**Kick-off: powered waist-assist exoskeleton**

Warehouse operators and the firms that rent equipment to them want a suit that relieves the lower back when people lift cartons. We will build a powered waist-assist exoskeleton, 200 a year. One suit is shared by several workers each day.

**Work**
- Help at both hips: 43 N m each for a short lift, 20 N m each for continued work, and hip speeds up to 200 degrees per second.
- Up to 15 kg at each wrist. The wearer's back and arms share this load with the suit.
- Five hours on one charge, at up to 200 lifts an hour.
- Free movement: 115 degrees of hip bending forward, 20 back, and 25 of leg spread. The wearer must be able to walk with the power off.

**Fit**
- Waists from 800 to 1,000 mm, hips up to 400 mm broad, and back lengths that differ by 70 mm. Every setting is made by hand.
- No wider than 620 mm at its widest setting, so that it passes between racks.
- 5.8 kg complete.

**Power and safety**
- A 36 V battery under 100 Wh, to keep shipping simple, changed without tools.
- One press of a stop control, or a lost connection to it, must cut power to the drives.

**Surroundings and upkeep**
- Indoor use at 0 to 40 °C, with dust, sweat, damp and an occasional splash.
- Rental staff replace worn pads and straps with hand tools.

This is a middle-priced product. Cost matters, but comfort and trust decide whether people wear it.

We have the usual resources of a small robotics maker: machining, sheet metal, welding, printing and electronics assembly, with outside suppliers for moulding, casting, forging, textiles, coatings, gears and motors.

Please come back with a layout, its load cases and an honest list of what it misses.

# The design

**What the lift asks of the suit**

1. **Load cases.** Two hips at 43 N m give 86 N m. That balances 30 kg (294 N) held 0.29 m in front of the hips; the wearer carries the rest. I put the thigh cuff 224 mm from the hip, so each thigh is pushed with 43 / 0.224 = 192 N. The same push returns through the frame to the back and shoulders. Taken about the frame's cross member it comes to an estimated 51 N m a side in the stoop, where the seat strap holds against it. Upright the belt does, and it is 192 × 0.355 = 68 N m.

**Where the drives go**

2. **Motor above the hip, not on it.** The reducer stack is 40 mm high and the motor with its bearings about 41 mm. On one axis they make 81 mm before any cover, just where the hands hang. I put the motor 150 mm up, beside the waist, where the structure has to reach anyway. The pod is then 70 mm thick. The price is a belt, an idler and a stiffer housing.

3. **Reducer and motor.** A size 17 strain wave set, 80 to 1, is rated at 22 N m. With 60 % efficiency assumed, 22 N m asks 22 / (80 × 0.6) = 0.46 N m of a 60 × 10 mm frameless motor good for 0.5 N m. The 43 N m peak asks 0.9 N m, which it can give for about a second. At 250 degrees per second the motor turns at 3,333 rpm. It is bonded into an aluminium drum, which takes its heat away.

4. **One-to-one belt.** Two 30-tooth pulleys and a 9 mm wide belt, 393 mm long, join the axes. At the peak the belt pulls 0.9 / 0.0143 = 63 N. A slotted idler sets 45 N of tension. A 2.28 mm bridge from gear lid to drum closes the pod's frame, so that bending of the base plate hardly changes the belt's centres.

5. **One output bearing.** The cuff pushes 98 mm inboard of the bearing, which tilts it with 192 × 0.098 = 19 N m. Across the 58 mm ball circle that is about 1.3 kN (4M/d). A 50 × 66 × 8 mm four-point bearing carries 5 kN.

**Letting the legs move**

6. **Free sideways hinge.** A rigid link would fight every side step. An 8 mm pin in polymer bushes gives 30 degrees out and 10 in. Crank and link are milled from 7075, with 2.3 mm rounds at their loaded steps; I estimate 130 MPa there at the peak.

7. **Stops in metal.** A lug on the base plate carries two polyurethane pads. The crank meets them at 26.5 degrees back and 130.5 forward. The lug makes the plates handed.

8. **Thigh shell.** It is 6061, 60 × 4.76 mm. With the push 81 mm inboard of it, it sees 192 × 81 / (60 × 4.76² / 6) = 69 MPa, and about 70 MPa beside its first vent.

**A frame that fits many backs**

9. **Metal carries, nylon covers.** Load-bearing nylon shells would save parts, but at the same section they would twist about ten times as far. Instead a 36 × 26 × 2 mm aluminium cross tube is welded to a bent back tube of the same section. In the stoop both hips bend the back tube with 102 N m. Across its rivet holes that gives 75 MPa; upright it can be 136 N m and 100 MPa. The holes' edges see two to three times as much, so their fatigue life must be worked out before release. Bonded doublers bridge the softened weld.

10. **Telescopes, not frame sizes.** Several frame sizes would multiply the moulds and can't be shared in a shift. Sliders of 30 × 20 × 2 mm run in acetal liners and lock with 4 mm index pins: 30 mm a side in steps of 10, and 80 mm at the back in steps of 20. A width slider is twisted, so its stop groove is blind and the section stays closed there. At the widest setting 56 mm stays engaged.

11. **Harness.** The belt takes waists from 700 to 1,150 mm. Ladder locks set the belt, thigh, seat, flank and arm straps. The seat strap keeps the suit from riding up in a stoop, and swivels back as the legs straighten.

**Power, leads and stopping**

12. **Ten 18650 cells.** 10 × 3.6 V × 2.5 Ah = 90 Wh. With 55 % efficiency assumed from battery to hip, a 90-degree lift at 22 N m takes 2 × 22 × 1.57 / 0.55 = 126 J, so 1,000 lifts take 35 Wh. The 5 V logic takes up to 15 Wh in five hours; the drivers' own supplies come on top.

13. **No lead crosses the hip.** Motor, driver and both encoders sit on the trunk side. Each hip loom runs inside its yoke arm, with a slack loop for the width setting.

14. **Normally closed stop key.** A press or a break in its loop opens the drive supply until the pack is switched off and on. There is no brake, so the wearer can walk unpowered, but must also take over the load after a stop. So that 86 N m doesn't vanish in mid-lift, each driver must before release be made to brake its motor through the windings when its supply is cut, and to fade this out. It needs stored charge for this, and may brake no harder than it was helping, or it could trip a walking wearer; the fading time has to be tried on a loaded dummy.

**How it is made at 200 a year**

- Large shells: injection-moulded. PA6-GF30 where straps pull; plain PA6, 1.8 mm thick, where they only cover. Round side holes are drilled in a jig, which saves slides, and one mould serves both pod covers.
- Small cases, guards and keys: sintered PA12, which needs no tools.
- Drums, gear housings, hubs and shafts: turned, with matching seats cut in one chucking where the shape allows.
- Base plates, flanges, cranks and links: milled from 7075 plate.
- Tubes: drawn stock, sawn or bent, then drilled or milled in jigs.
- Plates, bridges and doublers: laser-cut.
- Straps and pads: cut flat, then sewn or held by hook-and-loop tape.
- Bought: reducers, motors, bearings, belts, pulleys, index plungers, buckles, cells and screws.

**Order of assembly**

1. Build rotor and motor drum. Build the gear in its case and shim the input shaft to 0.05 mm end float.
2. Join gear, driver board and motor on the base plate; add bridge, belt, idler, cap and crank.
3. Weld the tubes, bond the doublers, insert the liners and bond the plunger bosses.
4. Fit the tubes into the yoke; add shoulder head, arch and battery dock.
5. Bond and screw the flanges to the width sliders, bolt the pods on through the yoke arms, lay in the hip looms, close the arms, and slide both sides in.
6. Fit stop screws, plungers, pod covers, boards and their leads; close the yoke.
7. Pin on the thighs; add guards, harness, controller and battery.

For service, the battery slides out past a latch. Thigh cuffs and lumbar pad peel off; the other soft parts unclip or unscrew.

**Check against the brief**

- 43 N m peak and 20 N m continued: sized for 43 and 22; motor heating to be tested.
- 200 degrees per second: sized for 250; to be tested.
- 15 kg at each wrist, shared: to be tested on a dummy.
- Five hours at 200 lifts an hour: about 50 of 90 Wh by calculation, or 83 at the same assumed efficiency if every lift takes the full 43 N m, without the drivers' own supplies; these must be added up, and the whole is to be tested.
- Hip bending and leg spread: met, 130 forward, 25 back, 30 out, for 115, 20 and 25 asked. At the full 130 a thigh brushes the slack shoulder strap.
- Walking unpowered: possible without a brake; drag to be tested. There is no torque sensor, so the controller must cancel friction from the encoders.
- Waist: the belt reaches, 700 to 1,150 mm; whether a broad 1,000 mm waist clears the arms is to be tested.
- Back length: met, 80 mm for 70.
- Hips 400 mm broad: **missed**. There is 376 mm between the crank guards and 348 mm between the arms. The sliders almost meet inside the cross tube, so more travel would cost engagement. Before release, the cross tube and its shells must therefore grow by (400 − 348) / 2 = 26 mm a side; whether the cuffs still reach slim thighs, and whether broad hips leave room for the 8 mm thick belt beside the arms, is to be tested.
- Settings by hand: met, with plunger knobs and ladder locks. A width slide pushed at the pod can cock, so thumb ribs sit in line with it.
- Width: met as drawn, 500 to 560 mm of 620. The longer cross tube makes it 552 to 612 mm; if the belt needs its full 8 mm a side on top, that becomes 628 mm, which is too wide, so this must be checked before the tube's length is fixed.
- 5.8 kg: **missed**, estimated at 6.7 kg. The aluminium frame and the adjustment cost this, and the longer cross tube adds a little. Before release, the buyer must either accept this or choose less help, both peak and continued, from smaller drives on a lighter frame. Both motors and reducers weigh only 0.7 kg together, so whether that saves the 0.9 kg must be worked out first.
- 36 V, under 100 Wh, tool-free change: met, 90 Wh.
- Stop by press or lost connection: provided; to be tested.
- Dust, sweat, damp, splash and temperature: to be tested.
- Pads and straps replaced with hand tools: met; pieces that are sewn together are changed as one.
- Comfort and trust: to be tried by wearers over whole shifts.
- Cost: not costed; parts, labour and eleven moulds must be added up before release.

The width slider's loom notch and the section at the tube's mouth are the places to watch in the endurance test, at an estimated 135 MPa in the stoop. Upright that could rise to 180 MPa, so the slider's life must first be calculated for it, and its wall thickened if it falls short.

None of the changes named above for release is in the model yet: it still has the shorter cross tube and shells, the same drives and frame, and drivers without the braking on a stop or its stored charge.

design.py (build123d, millimetres) builds the pieces and their assembly, and ends with product, the parts list, where each made piece names the folder of its shop programs. Its other words: bodies: what moves as one, the first standing still; joins: how the copies of a body hold; joints: a tree, each at 0 in the pose drawn; stops: copies that meet at the end of a range; couples: gears, screws, belts and cables; order: each copy with the way it comes from, and how far; show: about six seconds of the product at work; stands: false if it is held, hung or bolted down; mounted: what a wall, door or bench holds; slings: cloth or cord fast to two bodies; yearly: how many are made in a year; spec: the ratings, loads, sizes and flows of such a product; drives: what moves each axis; tools: tool points with their payload; harnesses: wires and cables with their ends, holds and runs, cut to length; tolerances: datums, sizes and fits that matter, by piece. Part 1 of 5:

FILE: design.py
"""Powered waist exoskeleton: two hip drives on a lumbar yoke, a telescoping back arch, thigh links and a harness."""
import math
from collections import defaultdict
from functools import cache

from build123d import *


RIGHT, LEFT = -1, 1  # the wearer faces +x
SIDES = {RIGHT: "right", LEFT: "left"}

HIP_HEIGHT = 476
TRUNK_RISE = 18  # the lumbar spine above the level
POD_LEAN = 34  # hip to motor, forward of the upright
THIGH_SWING = {RIGHT: 22, LEFT: 6}  # forward of the plumb line
STANDING = -68  # the thigh's swing with the hip straight
FLEXION, EXTENSION = 130, 25
ABDUCTION, ADDUCTION = 30, 10
WIDTH_TRAVEL, WIDTH_STEP = 30, 10
BACK_TRAVEL, BACK_STEP = 80, 20

# Skeleton
POD_FACE = 180  # middle of the wearer to the pod's inboard face
BELT_PITCH, BELT_TEETH, PULLEY_TEETH, IDLER_TEETH = 3, 131, 30, 20  # HTD 393-3M
CENTRES = 150  # hip to motor
HINGE_AT, HINGE_Z = 56, -9  # the sideways hinge
CUFF_AT, BLOCK_AT = 224, 234  # hip to the middle of cuff and cuff block

# Nylon shells and their fastenings
WALL, COVER_WALL, SEAM, SHELL_R = 2, 1.8, 0.3, 6  # the covers carry no strap, and are thinner
DRAFT, LID_DRAFT, RIB_DRAFT = 1, 3, 0.6
CLEAR = {2: 2.4, 2.5: 2.9, 3: 3.4, 4: 4.5}  # ISO 273 clearance holes
INSERT = {3: 5, 4: 6}  # heat-set inserts: length by thread; the hole is the thread + 1
PILOT, SMALL_PILOT = 2.3, 1.7  # for tapping screws 2.9 and 2.2
BOSS_D, WELL_D, WELL_FLOOR = 7.5, 6.5, 3
BOARD_STANDOFF, COVER_STANDOFF, STUD_L, STANDOFF_THREAD = 30, 40, 6, 8  # hexagon stand-offs M3 keep the moulded bosses short
GROMMET_LIP = 1.5

# Aluminium frame in the shells: it carries the hips' torque to the shoulder head
TUBE_W, TUBE_H, TUBE_WALL, TUBE_Z = 36, 26, 2, 98
TUBE_FRONT, TUBE_BACK = TUBE_Z - TUBE_H / 2, TUBE_Z + TUBE_H / 2
SLIDER_W, SLIDER_H, SLIDER_WALL, LEAD_IN = 30, 20, 2, 0.5
LINER_L, LINER_T, LINER_R = 60, 0.8, 2  # acetal film between tube and slider: its 0.4 of play takes the tubes' scatter, and it ends 10 short of the weld
SLOT_W, PIN_SLOT = 3.2, (5, 4.2)  # for the M3 stop screw, and for the plunger: longer across the slide, so that a twisted slider still locks
STOP_IN, PIN_IN = 40, 44  # stop screw and plunger from the tube's mouth: a width slider's slots never leave the tube
STOP_GROOVE, STOP_BACK_OFF = 1.2, 0.3  # a width slider is twisted, so its stop groove is blind and its section stays closed
STOP_SCREW_L, DOG_D, DOG_L = 6, 2, 1.5  # ISO 4028 M3 x 6: its dog point runs in that groove
TUBE_HALF, WIDTH_IN = 88, 86  # the cross tube reaches into the arms; the slider's inner end from its mouth
WIDTH_BEND_R = 62  # the slider turns the corner, and ends on the motor's axis
FLANGE_D, FLANGE_BORE, FLANGE_T = 80, 54, 4.5
CHANNEL_W, CHEEK_T, CHEEK_H = SLIDER_W + 0.2, 3.5, 9  # the slider's foot is bedded in epoxy between two cheeks of the flange
FOOT_SCREWS, NUT_BAR_W = (7, 29), 9  # and two pairs of screws draw it down through nut bars
SLEEVE_D, SLEEVE_BORE, MOUNT_DOWEL, MOUNT_DOWELS = 10, 5.2, 5, (25, 168)  # the pod bears on the flange through metal sleeves, and two dowels clock it
DOWEL_FIT, DOWEL_SLOT = MOUNT_DOWEL + 0.03, 1  # one dowel stands in a hole, the other in a slot toward it
BACK_IN, BACK_OUT = 132, 52
SLIDER_SCREWS, NUT_PLATE_T = [(14, -8), (14, 8)], 3.04
RIVET_HOLE, RIVET_HEAD, RIVET_L, LONG_RIVET_L, RIVET_THREAD = 6, 1, 10, 12.5, 4.5  # blind rivet nuts M4
DOUBLER_STEM, DOUBLER_BAR, DOUBLER_W, DOUBLER_T = 39, 60, 31, 2.28
CLINCH_HOLE, CLINCH_HEAD = 4.2, 1.5  # self-clinching nut M3
LOOM_HOLE, LOOM_NOTCH, LOOM_LANE, LOOM_GRIP, LOOM_LEAN = 20, 25, (4, -4.5), 3.5, 40
PIN_D, PIN_TRAVEL, PLUNGER_D, PLUNGER_THREAD = 4, 4, 8, 15  # index plunger M8x1
PLUNGER_SEAT = SLIDER_W / 2 - SLIDER_WALL + PIN_TRAVEL + PLUNGER_THREAD
PLUNGER_BOSS, PLUNGER_BOSS_L, PLUNGER_SPIGOT, KNOB_HOLE = 12, PLUNGER_SEAT - TUBE_W / 2, 11, 13
PLUNGER_FOOT, PLUNGER_FOOT_T, LINER_CATCH = 20, 1.5, 0.5  # the boss is bonded on by its foot, and its spigot reaches into the liner

# Yoke: x up the spine, y to the left, z backward, from the motors' axis
YOKE_HALF, YOKE_HIGH = 70, 42
YOKE_FRONT, YOKE_BACK = 62, 120
YOKE_BEVEL = 9
NECK_HALF, NECK_FRONT = 42, 78
YOKE_SCREWS = [(x, s * y) for x, y in ((-37, 60), (37, 37)) for s in SIDES]
BOARD_T, YOKE_BOARD_Z, YOKE_BOARD_Y, YOKE_BOARD = 1.6, 80, 40, (60, 53)
YOKE_BOARD_HOLES = [(x, y) for x in (-25.5, 25.5) for y in (-17, 17)]
HIP_PEGS, LINK_X, KEYS_X = [(-6, 22), (5.5, 22)], -18, 12  # the sockets of hips, link and controller
ANTENNA, ANTENNA_AT = (40, 12, 0.2), (-6, -60)  # on the lid's floor
BELT_ANCHORS, LEAD_AT, LEAD_WAY = (-24, 24), (7, 73.5), 31
FLANK_Y, FLANK_Z, FLANK_TURN = 55, 97, 40  # each flank strap leaves its bar toward the wearer's side
ARM_R, ARM_THICK, ARM_STRAIGHT, ARM_ROOT_FRONT, ARM_STEP, ARM_SEAM = 66, 36, 28, 72, 0.5, 0.8
ARM_ROWS = [(-62, 65, 9), (-56, 64, 11), (-50, 62, 13), (-46, 59, 14), (-44, 53.5, 14), (-43, 46.8, 13), (-42.3, 42.8, 11), (-YOKE_HIGH, YOKE_HIGH, YOKE_BEVEL)]  # lower edge, upper edge and bevel round the corner
ARM_CREASE, ARM_RIM = 10.5, 12  # under the outer face
ARM_DRAIN = (-33, -86)
ARM_PAD, ARM_PAD_D, ARM_PAD_BORE = 4, 82, 49
ARM_GRIPS, ARM_GRIP, ARM_GRIP_Z = (76, 84, 92), (20, 2.4, 4), 91  # thumb ribs under the root, in line with the slide
ARM_SCREW_R, ARM_OUTER_SCREWS, ARM_INNER_SCREWS = 53, (19, 58), (110, 175, 338)  # degrees from the spine toward the front
TIE_MOUNT, TIE_AT = (10, 10, 3.5), (3, -47)
ARM_SEAT, ARM_HEAD_SEAT = 26.5, 2.2

# Arch: a straight, a bend and a straight; rows are (along, half width, height over the tube's axis, bevel)
ARCH_RISE, ARCH_R, ARCH_TURN, ARCH_RUN = 116, 300, 20, 135
ARCH_BENT = ARCH_RISE + ARCH_R * math.radians(ARCH_TURN)
ARCH_END = ARCH_BENT + ARCH_RUN
NECK_SEAM, HEAD_SEAM, KNOB_NOTCH = 0.8, 3, 16  # the nylon arch is screwed to its tube at one place, and has room to swell both ways
ARCH_TIP = ARCH_END + SEAM - HEAD_SEAM
ARCH_UNDER = NECK_FRONT - TUBE_Z
ARCH_ROWS = [(YOKE_HIGH + NECK_SEAM, NECK_HALF, YOKE_BACK - TUBE_Z, YOKE_BEVEL), (68, 40, 26, 11), (94, 38, 26, 12), (120, 36, 24, 13), (146, 35, 22, 13), (172, 34, 21, 13), (198, 34, 21, 13),
             (224, 34, 22, 13), (250, 34, 23, 13), (276, 34, 24, 13), (302, 35, 24, 13), (328, 36, 24, 13), (ARCH_TIP, 38, 24, 13)]
ARCH_RIBS, ARCH_SCREW_Y = (92, 205, 300), 24
ARCH_POST_D, ARCH_CUP, ARCH_CUP_MOUTH = 10, 0.8, 8.2  # the lid's lowest posts are cupped, and locate it on the shell's bosses
ARCH_VENTS = (226, 240, 254, 268, 282)
ARCH_TOP_SCREWS, ARCH_TOP_SEAT = [(110, -9), (110, 9)], 26
ARCH_LEAD, BATTERY_LEAD = (66, 40, 101), (9, 6)  # the battery lead's grommet: its place, hole and bore

# Shoulder head: rows are (along, half width, underside, top, bevel across, bevel down)
HEAD_ROWS = [(0, 38, ARCH_UNDER, 24, 13, 13), (20, 43, -23, 25, 18, 15), (40, 52, -27, 26, 27, 18), (60, 63, -32, 26, 37, 21), (80, 69, -37, 25, 43, 23),
             (98, 70, -39, 22, 43, 21), (112, 67, -39, 17, 40, 18), (124, 61, -37, 10, 35, 13)]
HEAD_VENTS, HEAD_SCREWS = (56, 70, 84, 98), [(x, s * 30) for x in (30, 106) for s in SIDES]
HEAD_SEAT = 8  # the lid's posts reach up to short bosses
HEAD_LOUVRE, HEAD_LOUVRES, HEAD_LOUVRE_TURN = (11, 5), [(39.5, 38.5), (53.5, 46)], 28  # on each bevel, behind the tip anchor
LUG_AT, LUG_TURN, RAMP, RAMP_RUN = (96, 78, 6), 25, 24, 50  # the strap slot at each tip, and the ramp above it
TIP_ANCHOR, TIP_AT, TIP_SCREWS, TIP_SEAT = (46, 34, 10), 24, [(36, -8), (36, 8)], 7.5

# Hip pod: x from the hip to the motor, z outboard
POD_R, POD_TOP_R, POD_THICK, POD_BEVEL, POD_ROUND = 43.5, 40.5, 70, 11, 14
POD_TAPER = math.degrees(math.asin((POD_R - POD_TOP_R) / CENTRES))
COVER_END = CENTRES - 12
END_WALL, COLLAR_Z, SPONGE, SPONGE_AT = 2.6, 60.7, (9.5, 6.4, 48), (131.3, 35.9)  # the cover closes round the drum, and squeezes a sponge strip behind each end wall
COVER_SCREWS = [(x, s * y) for x, y in ((42, 35), (84, 34.3)) for s in SIDES]
COVER_POSTS, COVER_POST_D, COVER_POST_BORE = [(0, s * 20.5) for s in SIDES], 5.6, 3.4  # a pressed roof lands on the gear lid before it meets the pulley
ROOF_RIBS, ROOF_RIB_T, ROOF_RIB_Z = (-10, 15.5), 1, 63.4  # they frame the pulley's hub and tie the roof to these posts
LAMP_X, LAMP_Z, LAMP_D, LAMP_HOLE = {"Blue": 30, "Red": 51}, 18, 5, 5.2
PLATE_T = 5
DRUM_D, DRUM_FOOT, DRUM_TOP = 74, 7, 57
CAP_TOP, CAP_BEVEL, CAP_BEVEL_END, CAP_ROOF, CAP_HOLLOW, CAP_SEAT, CAP_SEAT_D = 64, 3, 136, 62.5, 59, 61, 5
HOOD_W, HOOD_TOP, HOOD_FROM, HOOD_TO, HOOD_WALL = 42, 69, 21, 43, 1.5
DRUM_BOLT_R, CAP_SCREWS = 33.5, (-120, -60, 0, 60, 120)

# Motor in the drum: frameless 60 x 10
DRUM_BOLTS, DRUM_SCREWS = (-150, -95, 0, 95, 150), (-122, -50, 50, 122)
DRUM_TAPS = {2: 5.5, 2.5: 7, 3: 7.5, 4: 10.5}  # depth of the blind holes by thread
STATOR_D, STATOR_BORE, STACK, STACK_Z, WINDING, WINDING_D = 60, 43, 10, 15.5, 4.5, 56.4
ROTOR_D, ROTOR_BORE, ROTOR_Z, ROTOR_L = 41.8, 33, 13.5, 14
DRUM_WEB, DRUM_FLOOR, DRUM_WALL = 31.5, 34, 1.8
BELT_WINDOW, LEAD_NOTCH = 45, (12, 15)
SHAFT_D, SHOULDER_D, FLAT, FLAT_L = 8, 10.5, 0.5, 4
BEARING_688, BEARING_684 = (8, 10.6, 16, 5), (4, 5.6, 9, 4)  # bore, between the rings, outside, width
SEAT_688, SEAT_684, LIP_D, SEAT_BOSS_D = 16.01, 9.01, 13.5, 22  # seats H6: the outer rings slide in; journals js5
REAR_BEARING_Z, FRONT_BEARING_Z = 5.5, 36.5
WAVE_WASHER, WASHER_GAP = (15.7, 13, 0.2), 0.7  # it preloads the rotor's bearings
MAGNET_D, MAGNET_T, MAGNET_Z = 6, 2.5, 2.6
ENCODER_D, ENCODER_Z, ENCODER_HOLES = 32, 0.5, [(0, -12.5), (0, 12.5)]
SPIGOT_D, SPIGOT_DEEP = 56, 2.5
DRUM_SCREW_SEAT, DRUM_SCREW_WELL = 1.9, 6.5
PLATE_POCKET, PLATE_PORT, PORT_D = (66, 32, 60, 3.5), CENTRES - 48, 16
PULLEY_FLANGE, PULLEY_FACE, PULLEY_HUB, PULLEY_HUB_D, BELT_W = 32, 10.3, 5, 16, 9
PULLEY_Z = 49.5  # the lower flange of both pulleys
PULLEY_L = PULLEY_HUB + PULLEY_FACE + 2

# Strain wave gear size 17 and its output bearing
RATIO, RATED, PEAK, HIP_SPEED = 80, 22, 43, 250
VOLTS, HIP_AMPS = 36, 4.8  # what one drive takes at its rated torque and top speed
SPLINE_D, SPLINE_W, SPLINE_BOLT_R, TEETH_D = 60, 6.5, 27, 43.2
CUP_Z, CUP_L, CUP_BOSS, CUP_BOSS_T, CUP_BORE, CUP_BOLT_R = 9.5, 21.4, 27.2, 3.6, 11, 9.75
SPLINE_Z = CUP_Z + CUP_L
SPLINE_TOP = SPLINE_Z + SPLINE_W
WAVE_HUB_D, WAVE_L, WAVE_SET = 18.8, 11.1, 8.8
RACE_BORE, RACE_D, RACE_W, RACE_Z, RACE_FIT = 50, 66, 8, 4, 0.01  # both rings are also clamped on their faces
NIP = 0.15  # their pockets are this much shallower than the widest ring
CASE_FLANGE_D, CASE_FLANGE_TOP, CASE_PILOT_D, CASE_D, CASE_TOP, CASE_BOLT_R = 81, 13.5, 69, 65, SPLINE_Z + 3, 37.5
CASE_WEB = SPLINE_Z - 7.4
SEAL_BORE, SEAL_CORD, SEAL_SEAT, SEAL_DEEP = 47, 1, 49.2, 0.8  # an O-ring on each face of the circular spline, inside its bolts
CASE_BOLTS, SPLINE_BOLTS, CUP_BOLTS, SIX = range(18, 360, 36), range(0, 360, 30), range(0, 360, 45), range(0, 360, 60)
GEAR_LID_T, LID_BEARING_Z, TIP_BEARING_Z = 2.5, 42.5, 15.2
LID_TOP = SPLINE_TOP + GEAR_LID_T
END_FLOAT = 0.05  # of the input shaft: the lid's lip takes the wave generator's thrust outward, the cup clamp's ledge inward
HUB_Z, HUB_BORE, HUB_BOLT_R, HUB_DOWELS, DOWEL_SEAT, COLLAR_D = 1, 45, 18.5, (90, 270), 3.98, 54
RING_D, RING_T, RING_Z = 58, 3.5, 15.5  # magnet of the output encoder, level with its chip
CLAMP_TOP = CUP_Z + CUP_BOSS_T + 2.5
DRIVER_X, DRIVER_HALF, DRIVER_Z = (22, 92), 31, 15
DRIVER_HOLES = [(46, -17), (46, 17), (87, -26), (87, 26)]
STOP_T, STOP_R, STOP_MIDDLE = 6, 41.5, 18  # the stop is a lug of the base plate
BUFFER, BUFFER_LEVER, BUFFER_TURN = (12, 12, 5), 35, 37  # with a pad on each flank
BUFFER_AT = 101.5  # the crank from the lug's middle as its shoulder meets a pad: 26.5 degrees of extension, 130.5 of flexion
CRANK_GUARD_R, CRANK_GUARD_Z, CRANK_GUARD_SCREWS = 44, -7, [(29, 0), (-17, -10), (-17, 10)]  # the guard turns with the crank
SKIRT_GAP = 0.8  # from its skirt to the base plate
COWL_X, COWL_W, COWL_Z, COWL_R, COWL_T = (34, 67), 52, -22, 10, 1.5  # its cowl over the clevis

# The bridge from gear lid to drum makes a closed frame of the pod, and carries the belt's idler
BRIDGE_T, BRIDGE_HALF, BRIDGE_RAIL, BRIDGE_BORE = 2.28, 30.5, 8.5, 44
BRIDGE_X, BRIDGE_WINDOWS = (8, 114, 119, 126), ((32, 53), (75, 109))  # its start, the two ends of its taper, and its end
BRIDGE_BOLTS, BRIDGE_SCREWS, BRIDGE_TOP = (300, 330, 0, 30, 60), (-150, 150), LID_TOP + BRIDGE_T
IDLER_AT, IDLER_SLOT = (60, 19.6), (13, 24)  # the slot is worth 1 less to 1 more of centre distance
IDLER_SPACER, IDLER_L, IDLER_FLANGE, IDLER_CORE = 7, 13, 22, 8  # its screw clamps only the core, which stands proud of both flanges

# Thigh: x down the link, z outboard
CRANK_W, CRANK_UNDER, CRANK_HEEL, CRANK_RELIEF, CLEVIS_FLOOR, CLEVIS_GAP = 42, -6, 40, 26, 10, 26.2
ROOT_R = 2.3  # the round in the loaded steps of crank and link
CRANK_DOWEL_FIT, DOWEL_PLACE = 4.03, 0.02  # the crank slips over the hub's dowels, whose holes lie in this position zone
EYE_W, EYE_R, EYE_END, HINGE_D, BUSH_D = 24, 8, 66, 8, 10
CLIP_D, CLIP_Z = 6, -CRANK_W / 2 - 0.8
HINGE_PIN = [(HINGE_D - 1, CLIP_Z - 1.7), (HINGE_D - 0.03, CLIP_Z - 1.2), (HINGE_D - 0.03, CRANK_W / 2), (11, CRANK_W / 2), (11, CRANK_W / 2 + 1.5)]
LINK_W, LINK_T, LINK_END = 38, 5, 258
NECK_T, NECK_END, HORN_END = 8, 88, 60
LINK_TOP = HINGE_Z + EYE_R
CUFF_W, CUFF_T, CUFF_R, SHELL_T, SHELL_W, SHELL_WRAP = 90, 6, 79, 4.76, 60, 110
CUFF_BACK, CUFF_FRONT, CUFF_Z = 30, 48, LINK_TOP - LINK_T - SHELL_T - CUFF_R  # the centres of the cuff's two rounds
SHELL_VENT, SHELL_VENTS = 35, (67, 96)  # holes under the thigh strap, degrees round the shell, where its bending has fallen off
THIGH_BUCKLE_AT, THIGH_BUCKLE_TILT = 36, 40
CUFF_SCREWS, CUFF_SCREW_SEAT, CUFF_SCREW_WELL = [(x, y) for x in (-10, 10) for y in (-10, 10)], 4.5, 8
BLOCK_L, BLOCK_W, BLOCK_T, BLOCK_R, BLOCK_BEVEL = 46, 40, 7.5, 4, 1.5

# Battery: x up the spine, y to the left, z backward
PACK_AT, PACK_L, PACK_HALF, PACK_H, PACK_R = (-12, 0, 123), 84, 66, 50, 5
PACK_CAP, PACK_RAIL = 7, 2.5
BUTTON_AT, BUTTON_D, BUTTON_DEEP = (-20, 17), 16, 11
CELL_D, CELL_L, CELL_PITCH, CELL_RISE, CELL_FIRST = 18.4, 65, 19.6, 17, (53, 12.6)  # ten 18650
LOWER_CELLS = [(CELL_FIRST[0] - k * CELL_PITCH, CELL_FIRST[1]) for k in range(5)]
UPPER_CELLS = [(y - CELL_PITCH / 2, z + CELL_RISE) for y, z in LOWER_CELLS]
HOLDER_X, HOLDER_T, HOLDER_TOP, HOLDER_Y = 25, 7, 40, (-46, 63.7)
CELL_CAP, PAPER_T = 10, 0.3  # the flat plus cap, and the ring that covers the can's rim round it
STRIP_T, STRIP_W, TAB_W, TAB_TOP = 0.3, 8, 4, 43
GUARD_HALF, GUARD_HOLES = 36, [(x, y) for x in (-HOLDER_X, HOLDER_X) for y, _ in LOWER_CELLS[1::3]]  # protection board
GUARD_Y, TAB_SLOT = (-46, 60), (5.2, 1)
CAP_SCREW_X = 37
DOCK_HALF, LATCH_W, LATCH_Z, BARB = PACK_HALF - PACK_CAP - SEAM, 34, (32, 40), 1.6
RAIL_END, LATCH_T, LATCH_LIP = DOCK_HALF - 3, 2.5, 8
FLARE, FLARE_L = 1.5, 10  # the lead-in on both the slots and the rails
DOCK_TUBE_SCREWS, DOCK_SCREWS = [(24, -9), (24, 9)], [(-25, -9), (-25, 9)]

# Hand controller, on the left of the belt
REMOTE_L, REMOTE_W, REMOTE_H, REMOTE_SPLIT, REMOTE_AT, REMOTE_MOUNT = 102, 71, 33, 20, (28, -103), -20
REMOTE_SCREWS = [(x, y) for x in (-42, 42) for y in (-26.5, 26.5)]
KEY_BOARD, KEY_BOARD_Z, KEY_BOARD_HOLES = (72, 56), 20, [(x, y) for x in (-31, 12) for y in (-23.5, 23.5)]
KEYS, STOP_KEY, KEY_D, STOP_KEY_D, SWITCH_H = [(0, -18), (0, 0), (0, 18), (-18, 18)], (-24, -8), 11, 19, 5
KEY_RIM, KEY_SUNK, KEY_TRAVEL = 2, 1, 0.3  # a rim round each key stands above it, so that an elbow presses none
SWITCH_BODY, SWITCH_STEM = (6, 6, 3.5), 3.5
WINDOW_AT, WINDOW = 25, (18, 44)

# Harness
WEB, PAD = 1.5, 3  # thickness of webbing and of padded straps
LAYER = WEB + 0.6  # from a strap to the tail that lies on it
ARM_WEB, THIGH_WEB, BELT_WEB = 25, 38, 50
BUCKLES = {  # by webbing: length, width, height, bar, slot, socket, wall, mouth
    ARM_WEB: (49, 31, 8, 3.2, 3.5, 31, 1.4, 6), THIGH_WEB: (63, 43.5, 8.5, 4, 4, 41, 1.5, 7.5), BELT_WEB: (88, 57, 10, 5, 4.6, 61, 1.8, 9)}
ANCHOR, ANCHOR_HOLES, STRAP_BAR_T = (12, 25, 1.52), [(0, -8), (0, 8)], 3.04
BELT_T, BELT_X, BELT_BACK_W, BELT_FRONT_W = 8, 10, 120, 80
BELT_BACK, BELT_FRONT = (55, -26, 84), (73, -116, 66)  # its rounds: y, z, radius
BELT_HALF = BELT_BACK[0] + BELT_BACK[2]
BELT_END, BELT_SEWN = 64, -90  # the pad ends this far round from the flank, 680 long; the webbing is sewn on from this z, for 65
LUMBAR_FROM, LUMBAR_TURN, LUMBAR_W, LUMBAR_T = 80, 15, 130, 12
SEAT_LEAN, SEAT_HALF, SEAT_DROP, SEAT_R = 48, 68, 135, 72
SEAT_W, SEAT_PAD_T, SEAT_PAD_WRAP = 60, 4, 30
SEAT_PIVOT_R, PIVOT_BOSS_D, SEAT_SPACER = 58, 13, 6  # each end of the seat strap swivels on a boss of the base plate
SEAT_SWIVEL, SEAT_PIN_D, SEAT_PIN_L, SEAT_PIN_R = (-15, 60), 3, 16, 9  # back from its place in the stoop, as the legs straighten; a pin ends the swing
SEAT_BAR_AT, SEAT_BAR, SEAT_TAB, SEAT_SPLAY = 18, 4.5, 85, 9  # a sewn loop joins each anchor's bar to a ladder lock, which hangs free in the strap's line
LOCK_BARS, LOCK_W, LOCK_H = (0, 11, 19), 46, 7  # its sewn, inner and end bar
PIVOT_D, PIVOT_L, PIVOT_HEAD, PIVOT_TOP = 8, 3.3, 13, 5
TAIL_AT, TAIL_LEAN = (95, 26), 131
WRIST_W, WRIST_T, WRIST_R, WRIST_FLAT, WRIST_DROP = 75, 4, 36, 26, 260
FLAP_W, FLAP_WRAP = 55, 95  # the cuff's closing flap
# Straps of the right side, all cut straight; a step is (straight, width, skew of the fold, angle, radius)
LOOP_D, LOOP_TURN = 5.2, 203  # round a buckle's bar
HOOK, PAD_HOOK = (LOOP_D + WEB) / 2, 1.5 * PAD
SEWN_END = [(11, ARM_WEB, 0, 180 - LOOP_TURN, 6), (10, ARM_WEB, 0, 0, 0)]
SHOULDER_STRAP = [(RAMP_RUN, 30, 0, RAMP - 90, 5), (90, 32, 0, 8, 60), (43, 40, 58, -68, 45), (14, 44, 46, -57, 45), (26, 44, 3, -38, 45), (29, 44, -49, -48, 45), (8, 38, -57, -72, 45),
                  (55, ARM_WEB, 0, LOOP_TURN, PAD_HOOK)] + SEWN_END
FLANK_STRAP, FLANK_RUN = [(run, ARM_WEB, *fold) for run, *fold in [(25, 47, 77, 12), (16, 49, -30, 15), (37, -57, -35, 15), (18, -46, -55, 15)]], 17
FLANK_TAIL = [(9, ARM_WEB, 19, -162, 4), (120, ARM_WEB, 0, 0, 0)]  # it hangs from the buckle, and lets out by the back's travel
SLING_L, SLING_TAIL = 395, [(6, ARM_WEB, 0, -173, 4), (160, ARM_WEB, 0, 0, 0)]  # both arm straps, from the shoulder to the ladder lock: it takes in 150 and lets out 130
ARM_DRAPE = {s: [(run, ARM_WEB, skew, angle, 20) for run, skew, angle in folds] for s, folds in {
    RIGHT: [(48, 0, 7), (42, -13, 26), (29, 60, -96), (150, 38, 39)], LEFT: [(48, 0, 11), (128, 42, 48), (21, -21, -108), (52, -4, 78)]}.items()}
WRIST_LOOP = [(WRIST_DROP + WRIST_W / 2, ARM_WEB, 0, LOOP_TURN, HOOK), SEWN_END[0], (16, ARM_WEB, 0, -7, 20), (202, ARM_WEB, 0, 33, 40), (46, ARM_WEB, 0, 0, 0)]
WRIST_CUFF = [(WRIST_FLAT, WRIST_W, 0, 180, WRIST_R), (WRIST_FLAT, WRIST_W, 0, 180, WRIST_R + WRIST_T / 2 + SEAM), (WRIST_FLAT, FLAP_W, 0, FLAP_WRAP, WRIST_R + WRIST_T + 2 * SEAM), (4, FLAP_W - 8, 0, 0, 0)]
BELT_TAIL = [(run, 15, skew, angle, 12) for run, skew, angle in [(58, 56, -37), (21, -36, 61), (69, -27, -28), (50, 0, 0)]]
LUMBAR_PAD = [(2, LUMBAR_W - 30, 0, 0, 0), (14, LUMBAR_W, 0, 0, 0), (ARCH_RISE - LUMBAR_FROM - 16, LUMBAR_W, 0, -LUMBAR_TURN, ARCH_R + ARCH_UNDER - LUMBAR_T / 2), (9, LUMBAR_W - 30, 0, 0, 0)]

UP = (Align.CENTER, Align.CENTER, Align.MIN)
DOWN = (Align.CENTER, Align.CENTER, Align.MAX)
CUT = Mode.SUBTRACT
FLIP = Rot(180, 0, 0)


def sin(angle):
    return math.sin(math.radians(angle))


def cos(angle):
    return math.cos(math.radians(angle))


def tan(angle):
    return math.tan(math.radians(angle))


def polar(radius, angles, x=0):
    return [(x + radius * cos(a), radius * sin(a)) for a in angles]


def along_arch(s):
    """The back tube's axis, s from the cross tube, in the yoke's axes."""
    turn = min(max(math.degrees((s - ARCH_RISE) / ARCH_R), 0), ARCH_TURN)
    return Pos(min(s, ARCH_RISE), 0, TUBE_Z - ARCH_R) * Rot(0, turn, 0) * Pos(max(s - ARCH_BENT, 0), 0, ARCH_R)


HIPS = Pos(0, 0, HIP_HEIGHT)
YOKE = HIPS * Pos(CENTRES * sin(POD_LEAN), 0, CENTRES * cos(POD_LEAN)) * Rot(0, -TRUNK_RISE, 0)
HEAD = YOKE * along_arch(ARCH_END + SEAM)
POD = {s: HIPS * Plane((0, s * POD_FACE, 0), (sin(POD_LEAN), 0, cos(POD_LEAN)), (0, s, 0)).location for s in SIDES}
LEG = {s: HIPS * Plane((0, s * POD_FACE, 0), (sin(a), 0, -cos(a)), (0, s, 0)).location for s, a in THIGH_SWING.items()}
SEAT = HIPS * Rot(0, POD_LEAN - STOP_MIDDLE, 0) * Pos(0, 0, SEAT_PIVOT_R) * Rot(0, SEAT_LEAN - POD_LEAN + STOP_MIDDLE, 0)
SEAT_PIVOT = {s: SEAT * Plane((0, s * (POD_FACE - STOP_T - SEAT_SPACER), 0), (0, 0, -1), (0, -s, 0)).location for s in SIDES}  # x along the strap, z inboard
LUG = {s: Pos(LUG_AT[0], s * LUG_AT[1], LUG_AT[2]) * Rot(0, 0, s * (90 - LUG_TURN)) for s in SIDES}
RAMPS = {s: LUG[s] * Pos(-5, 0, -3.5) * Rot(0, RAMP, 0) * Pos(-RAMP_RUN, 0, 3.5) for s in SIDES}
MOTOR = Pos(CENTRES, 0, 0)
HINGE = Pos(HINGE_AT, 0, HINGE_Z) * Rot(-90, 0, 0)
PACK = YOKE * Pos(PACK_AT)
PACK_END = Plane((0, -PACK_HALF, 0), (1, 0, 0), (0, -1, 0)).location
REMOTE = YOKE * Plane((REMOTE_AT[0], BELT_HALF + BELT_T / 2 + ANCHOR[2], REMOTE_AT[1]), (1, 0, 0), (0, 1, 0)).location
ARM_FACE = Plane((0, -POD_FACE, 0), (1, 0, 0), (0, 1, 0)).location  # the right arm's outer face, z inward
WIDTH_MOUTH = {s: Plane((0, s * TUBE_HALF, TUBE_Z), (0, s, 0), (0, 0, 1)).location for s in SIDES}
WIDTH_PLUNGER = {s: Plane((-PLUNGER_SEAT, s * (TUBE_HALF - PIN_IN), TUBE_Z), (0, 1, 0), (-1, 0, 0)).location for s in SIDES}
BACK_MOUTH = along_arch(ARCH_END)
BACK_PLUNGER = BACK_MOUTH * Pos(-PIN_IN, PLUNGER_SEAT, 0) * Rot(-90, 0, 0)
FLANK = {s: Pos(YOKE_HIGH, s * FLANK_Y, TUBE_FRONT) * Rot(0, 90 - DRAFT, 0) * Pos(TUBE_FRONT - FLANK_Z, 0, 0) * Rot(0, 0, s * FLANK_TURN) for s in SIDES}
YOKE_BOARDS = {s: Pos(0, s * YOKE_BOARD_Y, YOKE_BOARD_Z) * FLIP for s in SIDES}
TIES = {s: Plane((TIE_AT[0], s * (POD_FACE - ARM_STEP - COVER_WALL), TIE_AT[1]), (-1, 0, 0), (0, -s, 0)).location for s in SIDES}
LOOM_GUIDE = Pos(0, 0, TUBE_FRONT - DOUBLER_T)
LOOM_WAYS = {s: Pos(s * LOOM_LANE[0], LOOM_LANE[1], (DOUBLER_T + TUBE_WALL) / 2) * Rot(-s * LOOM_LEAN, 0, 0) for s in SIDES}
BATTERY_GROMMET = Pos(ARCH_LEAD) * Rot(-90, 4, 0)
YOKE_GROMMET = Pos(YOKE_HIGH, *LEAD_AT) * Rot(0, 90, 0)
REMOTE_GROMMET = Pos(REMOTE_L / 2, 0, 12) * Rot(0, 90, 0)


# ---------------------------------------------------------------- shapes that several pieces share

def box(x0, x1, y0, y1, z0, z1):
    return Solid.make_box(abs(x1 - x0), abs(y1 - y0), abs(z1 - z0), Plane((min(x0, x1), min(y0, y1), min(z0, z1))))


def rods(d, z0, z1, spots=((0, 0),), at=Location()):
    """Cylinders along z: bosses, or holes when they are cut."""
    return [at * Solid.make_cylinder(d / 2, abs(z1 - z0), Plane((x, y, min(z0, z1)))) for x, y in spots]


def turned(*profile):
    """A solid of revolution about z from (diameter, z) corners."""
    return Solid.revolve(Face(Wire.make_polygon([(d / 2, 0, z) for d, z in profile])), 360, Axis.Z)


def countersinks(d, deep, spots, at):
    """Holes for ISO 10642 screws whose heads lie on z = 0 of `at`."""
    hole = turned((0, 0), (2.24 * d, 0), (CLEAR[d], (CLEAR[d] - 2.24 * d) / 2), (CLEAR[d], -deep), (0, -deep))
    return [at * Pos(x, y) * hole for x, y in spots]


def insert_holes(d, spots, at):
    """Holes for heat-set inserts, down from z = 0 of `at`."""
    return rods(d + 1, -INSERT[d] - 1.5, 0, spots, at)


def ring(outer, bore, z0, z1):
    return turned((bore, z0), (outer, z0), (outer, z1), (bore, z1))


def posts(d, end, root, spots=((0, 0),), at=Location()):
    """Drafted bosses, or the wells that pins leave: d across at `end`, and wider toward `root`."""
    cone = turned((0, end), (d, end), (d + 2 * abs(root - end) * tan(RIB_DRAFT), root), (0, root))
    return [at * Pos(x, y) * cone for x, y in spots]


def cored(d, end, root, spots, at=Location()):
    """The bore of a boss: the seat of a heat-set insert, then drafted down to `root`."""
    seat = end + math.copysign(INSERT[d], root - end)
    bore = turned((0, end), (d + 1, end), (d + 1, seat), (d + 1 - 2 * abs(root - seat) * tan(RIB_DRAFT), root), (0, root))
    return [at * Pos(x, y) * bore for x, y in spots]


def bosses(end, root, spots, at=Location()):
    """Hollow bosses for M3 inserts."""
    return [post.cut(bore) for post, bore in zip(posts(BOSS_D, end, root, spots, at), cored(3, end, root, spots, at))]


def drilled(moulding, holes):
    """Side holes are drilled in a jig, which saves slides in the mould. A hole is (its place on the outer face, its diameter)."""
    with BuildPart() as shell:
        add(moulding)
        add([rods(d, -2 * WALL, WALL, at=at)[0] for at, d in holes], mode=CUT)
    return shell.part


def rib(x0, x1, y0, y1, end, root):
    """A drafted rib, or a notch: this rectangle at `end`, and larger toward `root`."""
    more = 2 * abs(root - end) * tan(RIB_DRAFT)
    return lofted([Pos((x0 + x1) / 2, (y0 + y1) / 2, z) * Face.make_rect(abs(x1 - x0) + m, abs(y1 - y0) + m) for z, m in ((end, 0), (root, more))], ruled=True)


def half_section(half, rim, top, across=0, down=0, inset=0.0, draft=DRAFT, past=4):
    """Half a shell from its rim: drafted sides, bevels if it has any, and a top. With an inset it is the room inside, which runs past the rim."""
    high, slope = abs(top - rim), math.degrees(math.atan2(down, across))
    side = high - down - inset * tan(45 - slope / 2)
    corners = [(half - inset - y * tan(draft), y) for y in (-past * bool(inset), side)] + [(half - across - inset * tan(slope / 2), high - inset)] * bool(down)
    face = Face(Wire.make_polygon([(s * x, rim + y * (top - rim) / high) for s in SIDES for x, y in corners[::s]]))
    return face.fillet_2d(SHELL_R - inset, [v for v in face.vertices() if (v.Y - rim) * (top - rim) / high > 4])


def upright(x, rim, lean):
    """The plane of a section across x, leaning about the rim to draft an end."""
    return Pos(x, 0, rim) * Rot(0, lean, 0) * Pos(0, 0, -rim) * Plane.YZ.location


def lofted(sections, ruled=False):
    return Solid.make_loft([s.outer_wire() for s in sections], ruled)


def pod_outline(inset=0.0):
    """The pod from the side: a round at the hip and a smaller one at the motor."""
    r0, r1, lean = POD_R - inset, POD_TOP_R - inset, math.degrees(math.acos((POD_R - POD_TOP_R) / CENTRES))
    (a, b), (c, d) = polar(r0, (lean, -lean)), polar(r1, (-lean, lean), CENTRES)
    return Face(Wire([Edge.make_three_point_arc(a, (-r0, 0), b), Edge.make_line(b, c), Edge.make_three_point_arc(c, (CENTRES + r1, 0), d), Edge.make_line(d, a)]))


def folded(at, skew, angle, radius, share=1.0):
    """A strap's cross line, that share of the way through a fold that starts at `at`."""
    lift, drift = math.copysign(radius, angle), -math.radians(abs(angle)) * radius * tan(skew)
    return at * Rot(0, 0, skew) * Pos(0, drift * share, lift) * Rot(0, -angle * share, 0) * Pos(0, 0, -lift)


def stations(steps):
    """Where each straight of a strap ends. A step is (straight, width, skew of the fold, angle, radius)."""
    at, found = Location(), []
    for run, _, skew, angle, radius in steps:
        found.append(at * Pos(run, 0, 0))
        at = folded(found[-1], skew, angle, radius) * Rot(0, 0, -skew)
    return found


def strap(steps, thick, holes=()):
    """A band that starts along x, with its middle on z = 0. A hole is (step, before that straight's end, across, diameter)."""
    last, lengths = [(0, s * steps[0][1] / 2) for s in SIDES], []
    for at, (run, width, skew, angle, radius) in zip(stations(steps), steps):
        section = Plane.YZ * Face.make_rect(width / cos(skew), thick)
        fan = [folded(at, skew, angle, radius, k / 8) * section for k in range(9)]
        ends = [(-s * width / 2 * tan(skew), s * width / 2) for s in SIDES]
        straight = Face(Wire.make_polygon([(x - run, y) for x, y in last[::-1]] + ends))
        lengths.append(at * Pos(0, 0, -thick / 2) * Solid.extrude(straight, (0, 0, thick)))
        if angle and skew:
            lengths.append(lofted(fan))
        elif angle:
            lengths.append(at * Solid.revolve(section, abs(angle), Axis((0, 0, math.copysign(radius, angle)), (0, -angle, 0))))
        last = ends
    with BuildPart() as band:
        add(lengths)
        for step, before, across, d in holes:
            add(rods(d, -thick * 0.6, thick * 0.6, [(-before, across)], stations(steps)[step]), mode=CUT)
    return band.part


def wrapped(rounds):
    """Start and steps of a band that lies square to x and is drawn tight over rounds (y, z, radius, width); a radius is positive where it turns from y to z."""
    heads, runs = [], []
    for (y0, z0, r0, _), (y1, z1, r1, _) in zip(rounds, rounds[1:]):
        span = math.hypot(y1 - y0, z1 - z0)
        heads.append(math.degrees(math.atan2(z1 - z0, y1 - y0) - math.asin((r1 - r0) / span)))
        runs.append(math.sqrt(span ** 2 - (r1 - r0) ** 2))
    turns = [(b - a) % math.copysign(360, r[2]) for a, b, r in zip(heads, heads[1:], rounds[1:])] + [0]
    start = Pos(0, *rounds[0][:2]) * Rot(heads[0], 0, 0) * Rot(0, 0, 90)
    return start, [(run, r[3], 0, turn, abs(r[2])) for run, turn, r in zip(runs, turns, rounds[1:])]


def round_at(at, y, z):
    """The place of a round that is given in the axes `at`."""
    return tuple((at * Pos(0, y, z)).position)[1:]


def both_sides(rounds):
    return rounds + [(-y, *rest) for y, *rest in rounds[::-1]]


def other_hand(steps):
    return [(run, width, -skew, angle, radius) for run, width, skew, angle, radius in steps]


def developed(steps):
    return sum(run + math.radians(abs(angle)) * radius / cos(skew) for run, _, skew, angle, radius in steps)


def tube_section(w, h, wall):
    with BuildSketch() as section:
        RectangleRounded(w, h, wall + 0.4)
        RectangleRounded(w - 2 * wall, h - 2 * wall, 0.4, mode=CUT)
    return section.face()


def arched(section, start, past=0):
    """A section drawn along the back tube's axis."""
    at = lambda s: along_arch(s) * (Plane.YZ * section)
    bend = Solid.revolve(at(ARCH_RISE), ARCH_TURN, Axis((ARCH_RISE, 0, TUBE_Z - ARCH_R), (0, 1, 0)))
    return bend.fuse(*(Solid.extrude(at(a), along_arch(b).position - along_arch(a).position) for a, b in ((start, ARCH_RISE), (ARCH_BENT, ARCH_END + past))))


def lamp(side, x):
    """A status lamp in the pod's front wall, z outward."""
    return Rot(0, 0, -side * POD_TAPER) * Pos(x, side * (POD_R - (LAMP_Z - PLATE_T) * tan(RIB_DRAFT)), LAMP_Z) * Rot(side * (RIB_DRAFT - 90), 0, 0)


def bar_at(web):
    """From a buckle's middle to the centre of a strap's loop."""
    length, _, _, bar, *_ = BUCKLES[web]
    return length / 2 - bar + LOOP_D / 4


def lock_bars(web):
    """From a buckle's middle to the inner and the end bar of its ladder lock, and the radius of a strap round them."""
    length, _, _, bar, slot, *_ = BUCKLES[web]
    return (length - 3 * bar) / 2 - slot, (length - bar) / 2, (bar + WEB) / 2


def threaded(run, web):
    """A strap's steps through a ladder lock: under both bars, round the inner one, and back out under the end bar."""
    inner, end, r = lock_bars(web)
    rise, dive = (math.degrees(math.asin(high / (end - inner))) for high in (LAYER, 2 * r))
    return [(run, web, 0, rise, r + LAYER), ((end - inner) * cos(rise), web, 0, 180 - rise + dive, r), ((end - inner) * cos(dive), web, 0, -dive, r)]


# ---------------------------------------------------------------- the outer bodies; with an inset, the room inside them

@cache
def pod_body(inset=0.0):
    with BuildPart() as pod:
        extrude(Pos(0, 0, PLATE_T - inset) * pod_outline(inset), POD_THICK - PLATE_T, dir=(0, 0, 1), taper=RIB_DRAFT)
        chamfer(pod.edges().group_by(Axis.Z)[-1], POD_BEVEL - 0.6 * inset)
        fillet([e for e in pod.edges() if e.bounding_box().size.Z < 0.01 and e.center().Z > PLATE_T + 1], POD_ROUND - inset)
    return pod.part


@cache
def yoke_body(inset=0.0, lid=False):
    shape, lean = ((YOKE_FRONT,), DRAFT) if lid else ((YOKE_BACK, YOKE_BEVEL, YOKE_BEVEL), -DRAFT)
    across = lofted([Rot(0, 0, 90) * upright(s * (YOKE_HALF - inset), TUBE_FRONT, s * lean) * half_section(YOKE_HIGH, TUBE_FRONT, *shape, inset=inset) for s in SIDES], ruled=True)
    if lid:
        return across
    neck = half_section(NECK_HALF, TUBE_FRONT, *shape, inset=inset)
    return across.fuse(lofted([upright(x, TUBE_FRONT, lean) * neck for x in (0, YOKE_HIGH - inset)], ruled=True))


def arm_station(k):
    """Row k of the right arm's corner: x up the spine, y out of the outer face."""
    turn = 90 * k / (len(ARM_ROWS) - 1)
    wide, deep = POD_FACE - ARM_STEP - YOKE_HALF - ARM_SEAM, YOKE_BACK - ARM_STRAIGHT
    return Pos(0, ARM_STEP - POD_FACE + wide * (1 - cos(turn)), ARM_STRAIGHT + deep * sin(turn)) * Rot(180 - turn, 0, 0)


@cache
def arm_body(inset=0.0, lid=False):
    """The right arm of the yoke: a round pad at the motor, a straight flank, and a corner that tapers to the yoke."""
    def section(share, low, high, bevel):
        thick = (ARM_THICK - ARM_STEP) * cos(90 * share) ** 2 + (YOKE_BACK - ARM_ROOT_FRONT) * sin(90 * share) ** 2
        shape = (-ARM_RIM - SEAM, -thick, 0, 0, inset, LID_DRAFT) if lid else (-ARM_RIM, 0, bevel, ARM_CREASE, inset * (0.7 if share == 1 else 1), 0, 28)
        return Pos((low + high) / 2, 0, (share == 1) * inset * (1 if lid else -0.2)) * half_section((high - low) / 2, *shape)

    corner = [arm_station(k) * section(k / (len(ARM_ROWS) - 1), *row) for k, row in enumerate(ARM_ROWS)]
    pad = Pos(0, 0, -ARM_STRAIGHT) * arm_station(0) * section(0, -ARM_R, ARM_R, YOKE_BEVEL)
    half_pad = (pad & box(0, 2 * ARM_R, -2 * POD_FACE, 0, -1, 1)).faces()[0]
    with BuildPart() as arm:
        revolve(half_pad, Axis.Y, 180)
        add([lofted([pad, corner[0]], ruled=True), lofted(corner)])
    return arm.part


@cache
def arch_body(inset=0.0, lid=False):
    """Open at both ends."""
    rim, sections = -TUBE_H / 2, []
    for s, half, high, bevel in ARCH_ROWS:
        first, last = s == ARCH_ROWS[0][0], s == ARCH_TIP
        shape = half_section(half, rim - SEAM, ARCH_UNDER, 0, 0, inset, LID_DRAFT) if lid else half_section(half, rim, high, bevel, bevel, inset)
        sections.append(along_arch(s) * upright((last - first) * inset / 4, rim, first * (-DRAFT if lid else DRAFT)) * shape)
    return lofted(sections)


@cache
def head_body(inset=0.0, lid=False):
    rim, sections = -TUBE_H / 2, []
    for x, half, low, *top in HEAD_ROWS:
        end = (x == 0) - (x == HEAD_ROWS[-1][0])
        shape = half_section(half, rim, low, 0, 0, inset, LID_DRAFT) if lid else half_section(half, rim, *top, inset)
        sections.append(upright(x + end * inset, rim, end * (-DRAFT if lid else DRAFT)) * shape)
    return lofted(sections)


def ramp_body(inset=0.0):
    """The ramp under a tip anchor, in the lug's axes."""
    rim = -TUBE_H / 2 - LUG_AT[2]
    with BuildPart() as ramp:
        add(rib(inset - RAMP_RUN, -2.6 - inset, inset - 18.5, 18.5 - inset, 24, rim - inset))
        split(bisect_by=Plane(LUG[LEFT].inverse() * RAMPS[LEFT]).offset(-inset), keep=Keep.BOTTOM)
        fillet(ramp.faces().sort_by(Axis.X)[-1].edges().sort_by(Axis.Z)[-1], 3.5 - inset)
    return ramp.part


# ---------------------------------------------------------------- yoke

BOARD_POSTS = [(x, s * YOKE_BOARD_Y + y) for s in SIDES for x, y in YOKE_BOARD_HOLES]
BELT_SCREWS = [(x, y) for x in BELT_ANCHORS for _, y in ANCHOR_HOLES]
YOKE_HOLES = [(at * Pos(0, 0, YOKE_HIGH - PLUNGER_SEAT), KNOB_HOLE) for at in WIDTH_PLUNGER.values()] + [(at * Pos(hole), CLEAR[3]) for at in FLANK.values() for hole in ANCHOR_HOLES]
YOKE_LID_HOLES = [(YOKE_GROMMET, 6)]


def yoke_notches():
    """Where the tubes and the battery lead pass the shell's walls."""
    seat = TUBE_W / 2 + 0.1
    return [rib(-seat, seat, -YOKE_HALF - 5, YOKE_HALF + 5, TUBE_BACK, TUBE_FRONT - 1), rib(YOKE_HIGH - 4, YOKE_HIGH + 5, -seat, LEAD_WAY, TUBE_BACK, TUBE_FRONT - 1)]


def yoke_shell_moulding():
    outer, room, middle = (yoke_body(inset) for inset in (0, WALL, WALL / 2))
    with BuildPart() as shell:
        add(outer)
        add(room, mode=CUT)
        add([rib(-YOKE_HIGH, YOKE_HIGH - 12, s * 31, s * 32.3, TUBE_Z + 6, YOKE_BACK) & middle for s in SIDES])  # saddles on the cross tube
        add(yoke_notches(), mode=CUT)
        add([boss & middle for boss in bosses(TUBE_FRONT, YOKE_BACK, YOKE_SCREWS)] + bosses(YOKE_BOARD_Z + BOARD_STANDOFF, YOKE_BACK - 1, BOARD_POSTS))
        add(posts(9, TUBE_BACK + DOUBLER_T + RIVET_HEAD, YOKE_BACK - 1, DOCK_TUBE_SCREWS + DOCK_SCREWS))
        add(rods(CLEAR[4], TUBE_BACK, YOKE_BACK, DOCK_TUBE_SCREWS) + rods(5, TUBE_BACK, YOKE_BACK, DOCK_SCREWS), mode=CUT)
    return shell.part

def make_yoke_shell():
    return drilled(yoke_shell_moulding(), YOKE_HOLES)


def screw_wells(seat, outside, spots):
    """Room for the heads of M3 screws under the face that they clamp."""
    return posts(WELL_D, seat - WELL_FLOOR, outside, spots) + rods(CLEAR[3], seat - WELL_FLOOR, seat + 1, spots)


def yoke_lid_moulding():
    outer, room = yoke_body(lid=True), yoke_body(WALL, lid=True)
    with BuildPart() as lid:
        add(outer)
        add(room.cut(*posts(10, TUBE_FRONT + 1, YOKE_FRONT, YOKE_SCREWS), *posts(BOSS_D, YOKE_FRONT + 6, YOKE_FRONT, BELT_SCREWS)), mode=CUT)
        add(screw_wells(TUBE_FRONT, YOKE_FRONT - 1, YOKE_SCREWS) + rods(4, YOKE_FRONT - 1, YOKE_FRONT + 7, BELT_SCREWS), mode=CUT)
    return lid.part


def make_yoke_lid():
    return drilled(yoke_lid_moulding(), YOKE_LID_HOLES)


BOSS_FOOT = -PLUNGER_BOSS_L - TUBE_WALL - LINER_CATCH
BOSS_OUT = [(PLUNGER_SPIGOT - 0.05, BOSS_FOOT), (PLUNGER_SPIGOT - 0.05, -PLUNGER_BOSS_L), (PLUNGER_FOOT, -PLUNGER_BOSS_L), (PLUNGER_FOOT, PLUNGER_FOOT_T - PLUNGER_BOSS_L),
            (PLUNGER_BOSS, PLUNGER_FOOT_T - PLUNGER_BOSS_L), (PLUNGER_BOSS, 0)]


def make_plunger_boss():  # its spigot passes the plunger's load to the tube's wall; tapped M8x1
    with BuildPart() as boss:
        add(turned((PLUNGER_D, BOSS_FOOT), *BOSS_OUT, (PLUNGER_D, 0)))
    return boss.part


def make_cross_tube():
    section = tube_section(TUBE_W, TUBE_H, TUBE_WALL)
    with BuildPart() as tube:
        extrude(Plane.YZ * section, TUBE_HALF, both=True)
        add(rods(LOOM_HOLE, -TUBE_H, 0) + rods(CLINCH_HOLE, -TUBE_H, 0, [(s * (TUBE_HALF - STOP_IN), 0) for s in SIDES]), mode=CUT)
        add(rods(PLUNGER_SPIGOT, 0, TUBE_W, [(s * (TUBE_HALF - PIN_IN), 0) for s in SIDES], Rot(-90, 0, 0)), mode=CUT)
    return tube.part


def make_loom_guide():  # grips each hip loom in a slot and turns it toward its slider
    with BuildPart() as guide:
        add(rods(LOOM_HOLE + 3, -GROMMET_LIP, 0) + rods(LOOM_HOLE - SEAM, 0, DOUBLER_T + TUBE_WALL + GROMMET_LIP))
        for s, at in LOOM_WAYS.items():
            add([*rods(LOOM_GRIP, -8, 8, at=at), at * box(0, s * LOOM_HOLE, SEAM - LOOM_GRIP / 2, LOOM_GRIP / 2 - SEAM, -8, 8)], mode=CUT)
    return guide.part


def make_root_doubler():  # one on each face of the tubes bridges the weld at the back tube's root
    with BuildPart() as doubler:
        with BuildSketch() as plan:
            Rectangle(DOUBLER_W, DOUBLER_BAR)
            Rectangle(DOUBLER_STEM, DOUBLER_W, align=(Align.MIN, Align.CENTER))
            fillet(plan.vertices(), 6)
            Circle(LOOM_HOLE / 2, mode=CUT)
            with Locations(DOCK_TUBE_SCREWS):
                Circle(RIVET_HOLE / 2, mode=CUT)
        extrude(amount=DOUBLER_T)
    return doubler.part


liner_y, liner_z = ((size - LINER_T) / 2 - TUBE_WALL - LINER_R for size in (TUBE_W, TUBE_H))
LINER_START, LINER_STEPS = wrapped(both_sides([(*spot, LINER_L) for spot in [(-0.5, liner_z + LINER_R, 0), (-liner_y, liner_z, LINER_R), (-liner_y, -liner_z, LINER_R)]]))
LINER = (LINER_STEPS, LINER_T, [(2, liner_y, STOP_IN - LINER_L / 2, SLOT_W)] + [(step, liner_z, PIN_IN - LINER_L / 2, PLUNGER_SPIGOT + SEAM) for step in (1, 3)])


def make_slide_liner():  # it springs into the tube's bore, and the plunger boss keeps it there before the slider goes in
    return strap(*LINER)


def stop_slot(travel, tip):
    """In the front wall, for the tip of the stop screw."""
    with BuildSketch() as slot:
        with Locations((-STOP_IN - travel / 2, 0)):
            SlotOverall(travel + tip, SLOT_W)
    return slot.face()


def loom_notch(inside, wide):
    """In the front wall, at the inner end."""
    with BuildSketch() as notch:
        with Locations((-inside, 0)):
            RectangleRounded(wide - 4, wide, 5)
    return notch.face()


def pin_slots(travel, step):
    """In both side walls, one for each setting."""
    with BuildSketch() as slots:
        with Locations([(-PIN_IN - x, 0) for x in range(0, travel + 1, step)]):
            SlotOverall(*PIN_SLOT, rotation=90)
    return Plane.XZ * slots.sketch


def slider(inside, outside, travel, step, tip, deep, notch=0):
    """A telescope tube along x, with the mouth of the outer tube on x = 0."""
    section, slot, locks = tube_section(SLIDER_W, SLIDER_H, SLIDER_WALL), stop_slot(travel, tip), pin_slots(travel, step)
    with BuildPart() as tube:
        extrude(Plane.YZ.offset(-inside) * section, inside + outside, dir=(1, 0, 0))
        chamfer(tube.faces().sort_by(Axis.X)[0].outer_wire().edges(), LEAD_IN)
        extrude(Pos(0, 0, deep - SLIDER_H / 2) * slot, deep, dir=(0, 0, -1), mode=CUT)
        if notch:
            extrude(loom_notch(inside, notch), SLIDER_H, dir=(0, 0, -1), mode=CUT)
        extrude(locks, SLIDER_W, both=True, mode=CUT)
        chamfer([edge for k in (0, -1) for wire in tube.faces().sort_by(Axis.Y)[k].inner_wires() for edge in wire.edges()], LEAD_IN)
    return tube.part


WIDTH_OUT = POD_FACE - ARM_PAD - FLANGE_T - SLIDER_H / 2 - WIDTH_BEND_R - TUBE_HALF
WIDTH_LEG = TUBE_Z - WIDTH_BEND_R
WIDTH_FOOT = Plane((WIDTH_OUT + WIDTH_BEND_R + SLIDER_H / 2, 0, -TUBE_Z), (0, 0, 1), (1, 0, 0)).location  # the face that lies on the hip flange
FOOT_HOLES = [(x, y) for x in FOOT_SCREWS for _, y in ANCHOR_HOLES]
WIDTH_SLIDER = (WIDTH_IN, WIDTH_OUT, WIDTH_TRAVEL, WIDTH_STEP, DOG_D, STOP_GROOVE, LOOM_NOTCH)
BACK_SLIDER = (BACK_IN, BACK_OUT, BACK_TRAVEL, BACK_STEP, 3, SLIDER_WALL)


def make_width_slider():  # carries the hip's torque from the flange to the cross tube
    straight, section = slider(*WIDTH_SLIDER), Plane.YZ * tube_section(SLIDER_W, SLIDER_H, SLIDER_WALL)
    with BuildPart() as tube:
        add(straight)
        revolve(Pos(WIDTH_OUT, 0, 0) * section, Axis((WIDTH_OUT, 0, -WIDTH_BEND_R), (0, 1, 0)), 90)
        extrude(Pos(WIDTH_OUT + WIDTH_BEND_R, 0, -WIDTH_BEND_R) * Rot(0, 90, 0) * section, WIDTH_LEG, dir=(0, 0, -1))
        add(rods(CLEAR[4], -SLIDER_WALL, 0, FOOT_HOLES, WIDTH_FOOT), mode=CUT)
    return tube.part


def make_back_slider():
    straight = slider(*BACK_SLIDER)
    with BuildPart() as tube:
        add(straight)
        add(rods(CLEAR[3], -SLIDER_H, SLIDER_H, SLIDER_SCREWS), mode=CUT)
    return tube.part


ARM_RIB_END = POD_FACE - TUBE_HALF - 1
MOUNT_PINS = {s: polar(DRUM_BOLT_R, [s * a for a in MOUNT_DOWELS]) for s in SIDES}


@cache
def make_right_yoke_arm():
    outer, room, middle = (arm_body(inset) for inset in (0, COVER_WALL, WALL / 2))
    motor = YOKE.inverse() * POD[RIGHT] * MOTOR
    outer_screws, inner_screws = polar(ARM_SCREW_R, ARM_OUTER_SCREWS), polar(ARM_SCREW_R, ARM_INNER_SCREWS)
    with BuildPart() as inside:  # ribs beside and behind the width slider
        add([rib(s * 16, s * 17.2, -YOKE_BACK - 5, -TUBE_Z, ARM_RIB_END, 0) for s in SIDES] + [rib(s * 15.8, s * 17.2, -TUBE_Z, -ARM_PAD_D / 2, 24, 0) for s in SIDES])
        add(rib(-0.6, 0.6, -YOKE_BACK - 5, -TUBE_Z - SLIDER_H / 2 - ARM_SEAM, ARM_RIB_END, 0))
    with BuildPart() as arm:
        add(outer)
        add(room, mode=CUT)
        add([part & middle for part in (ARM_FACE * inside.part).solids()])
        add([ARM_FACE * turned((0, 0), (ARM_PAD_D, 0), (ARM_PAD_D, WALL), (ARM_PAD_D - 1, ARM_PAD), (0, ARM_PAD)), motor * turned((0, -1), (SPIGOT_D - 0.4, -1), (SPIGOT_D - 0.4, 1.5), (SPIGOT_D - 1.4, 2), (0, 2))])
        add(posts(BOSS_D, ARM_SEAT, WALL, outer_screws, ARM_FACE) + bosses(ARM_SEAT, WALL, inner_screws, ARM_FACE))
        with BuildSketch(Plane(motor).offset(1 - ARM_PAD)):
            Circle(ARM_PAD_BORE / 2)
            SlotCenterPoint((-PORT_D * 2, 0), (PLATE_PORT - CENTRES, 0), PORT_D)
        extrude(amount=ARM_PAD + 2, both=True, taper=-DRAFT, mode=CUT)
        add(rods(SLEEVE_D + SEAM, -ARM_PAD, 0, polar(DRUM_BOLT_R, DRUM_BOLTS), motor) + rods(MOUNT_DOWEL + 1, -ARM_PAD, 0, MOUNT_PINS[RIGHT], motor), mode=CUT)
        add(rods(4, 0, 45, [ARM_DRAIN], ARM_FACE), mode=CUT)
        add(rods(6.2, -1, ARM_HEAD_SEAT, outer_screws, ARM_FACE) + posts(CLEAR[3], 0, ARM_SEAT, outer_screws, ARM_FACE), mode=CUT)
    return arm.part


def make_left_yoke_arm():
    return mirror(make_right_yoke_arm(), Plane.XZ)
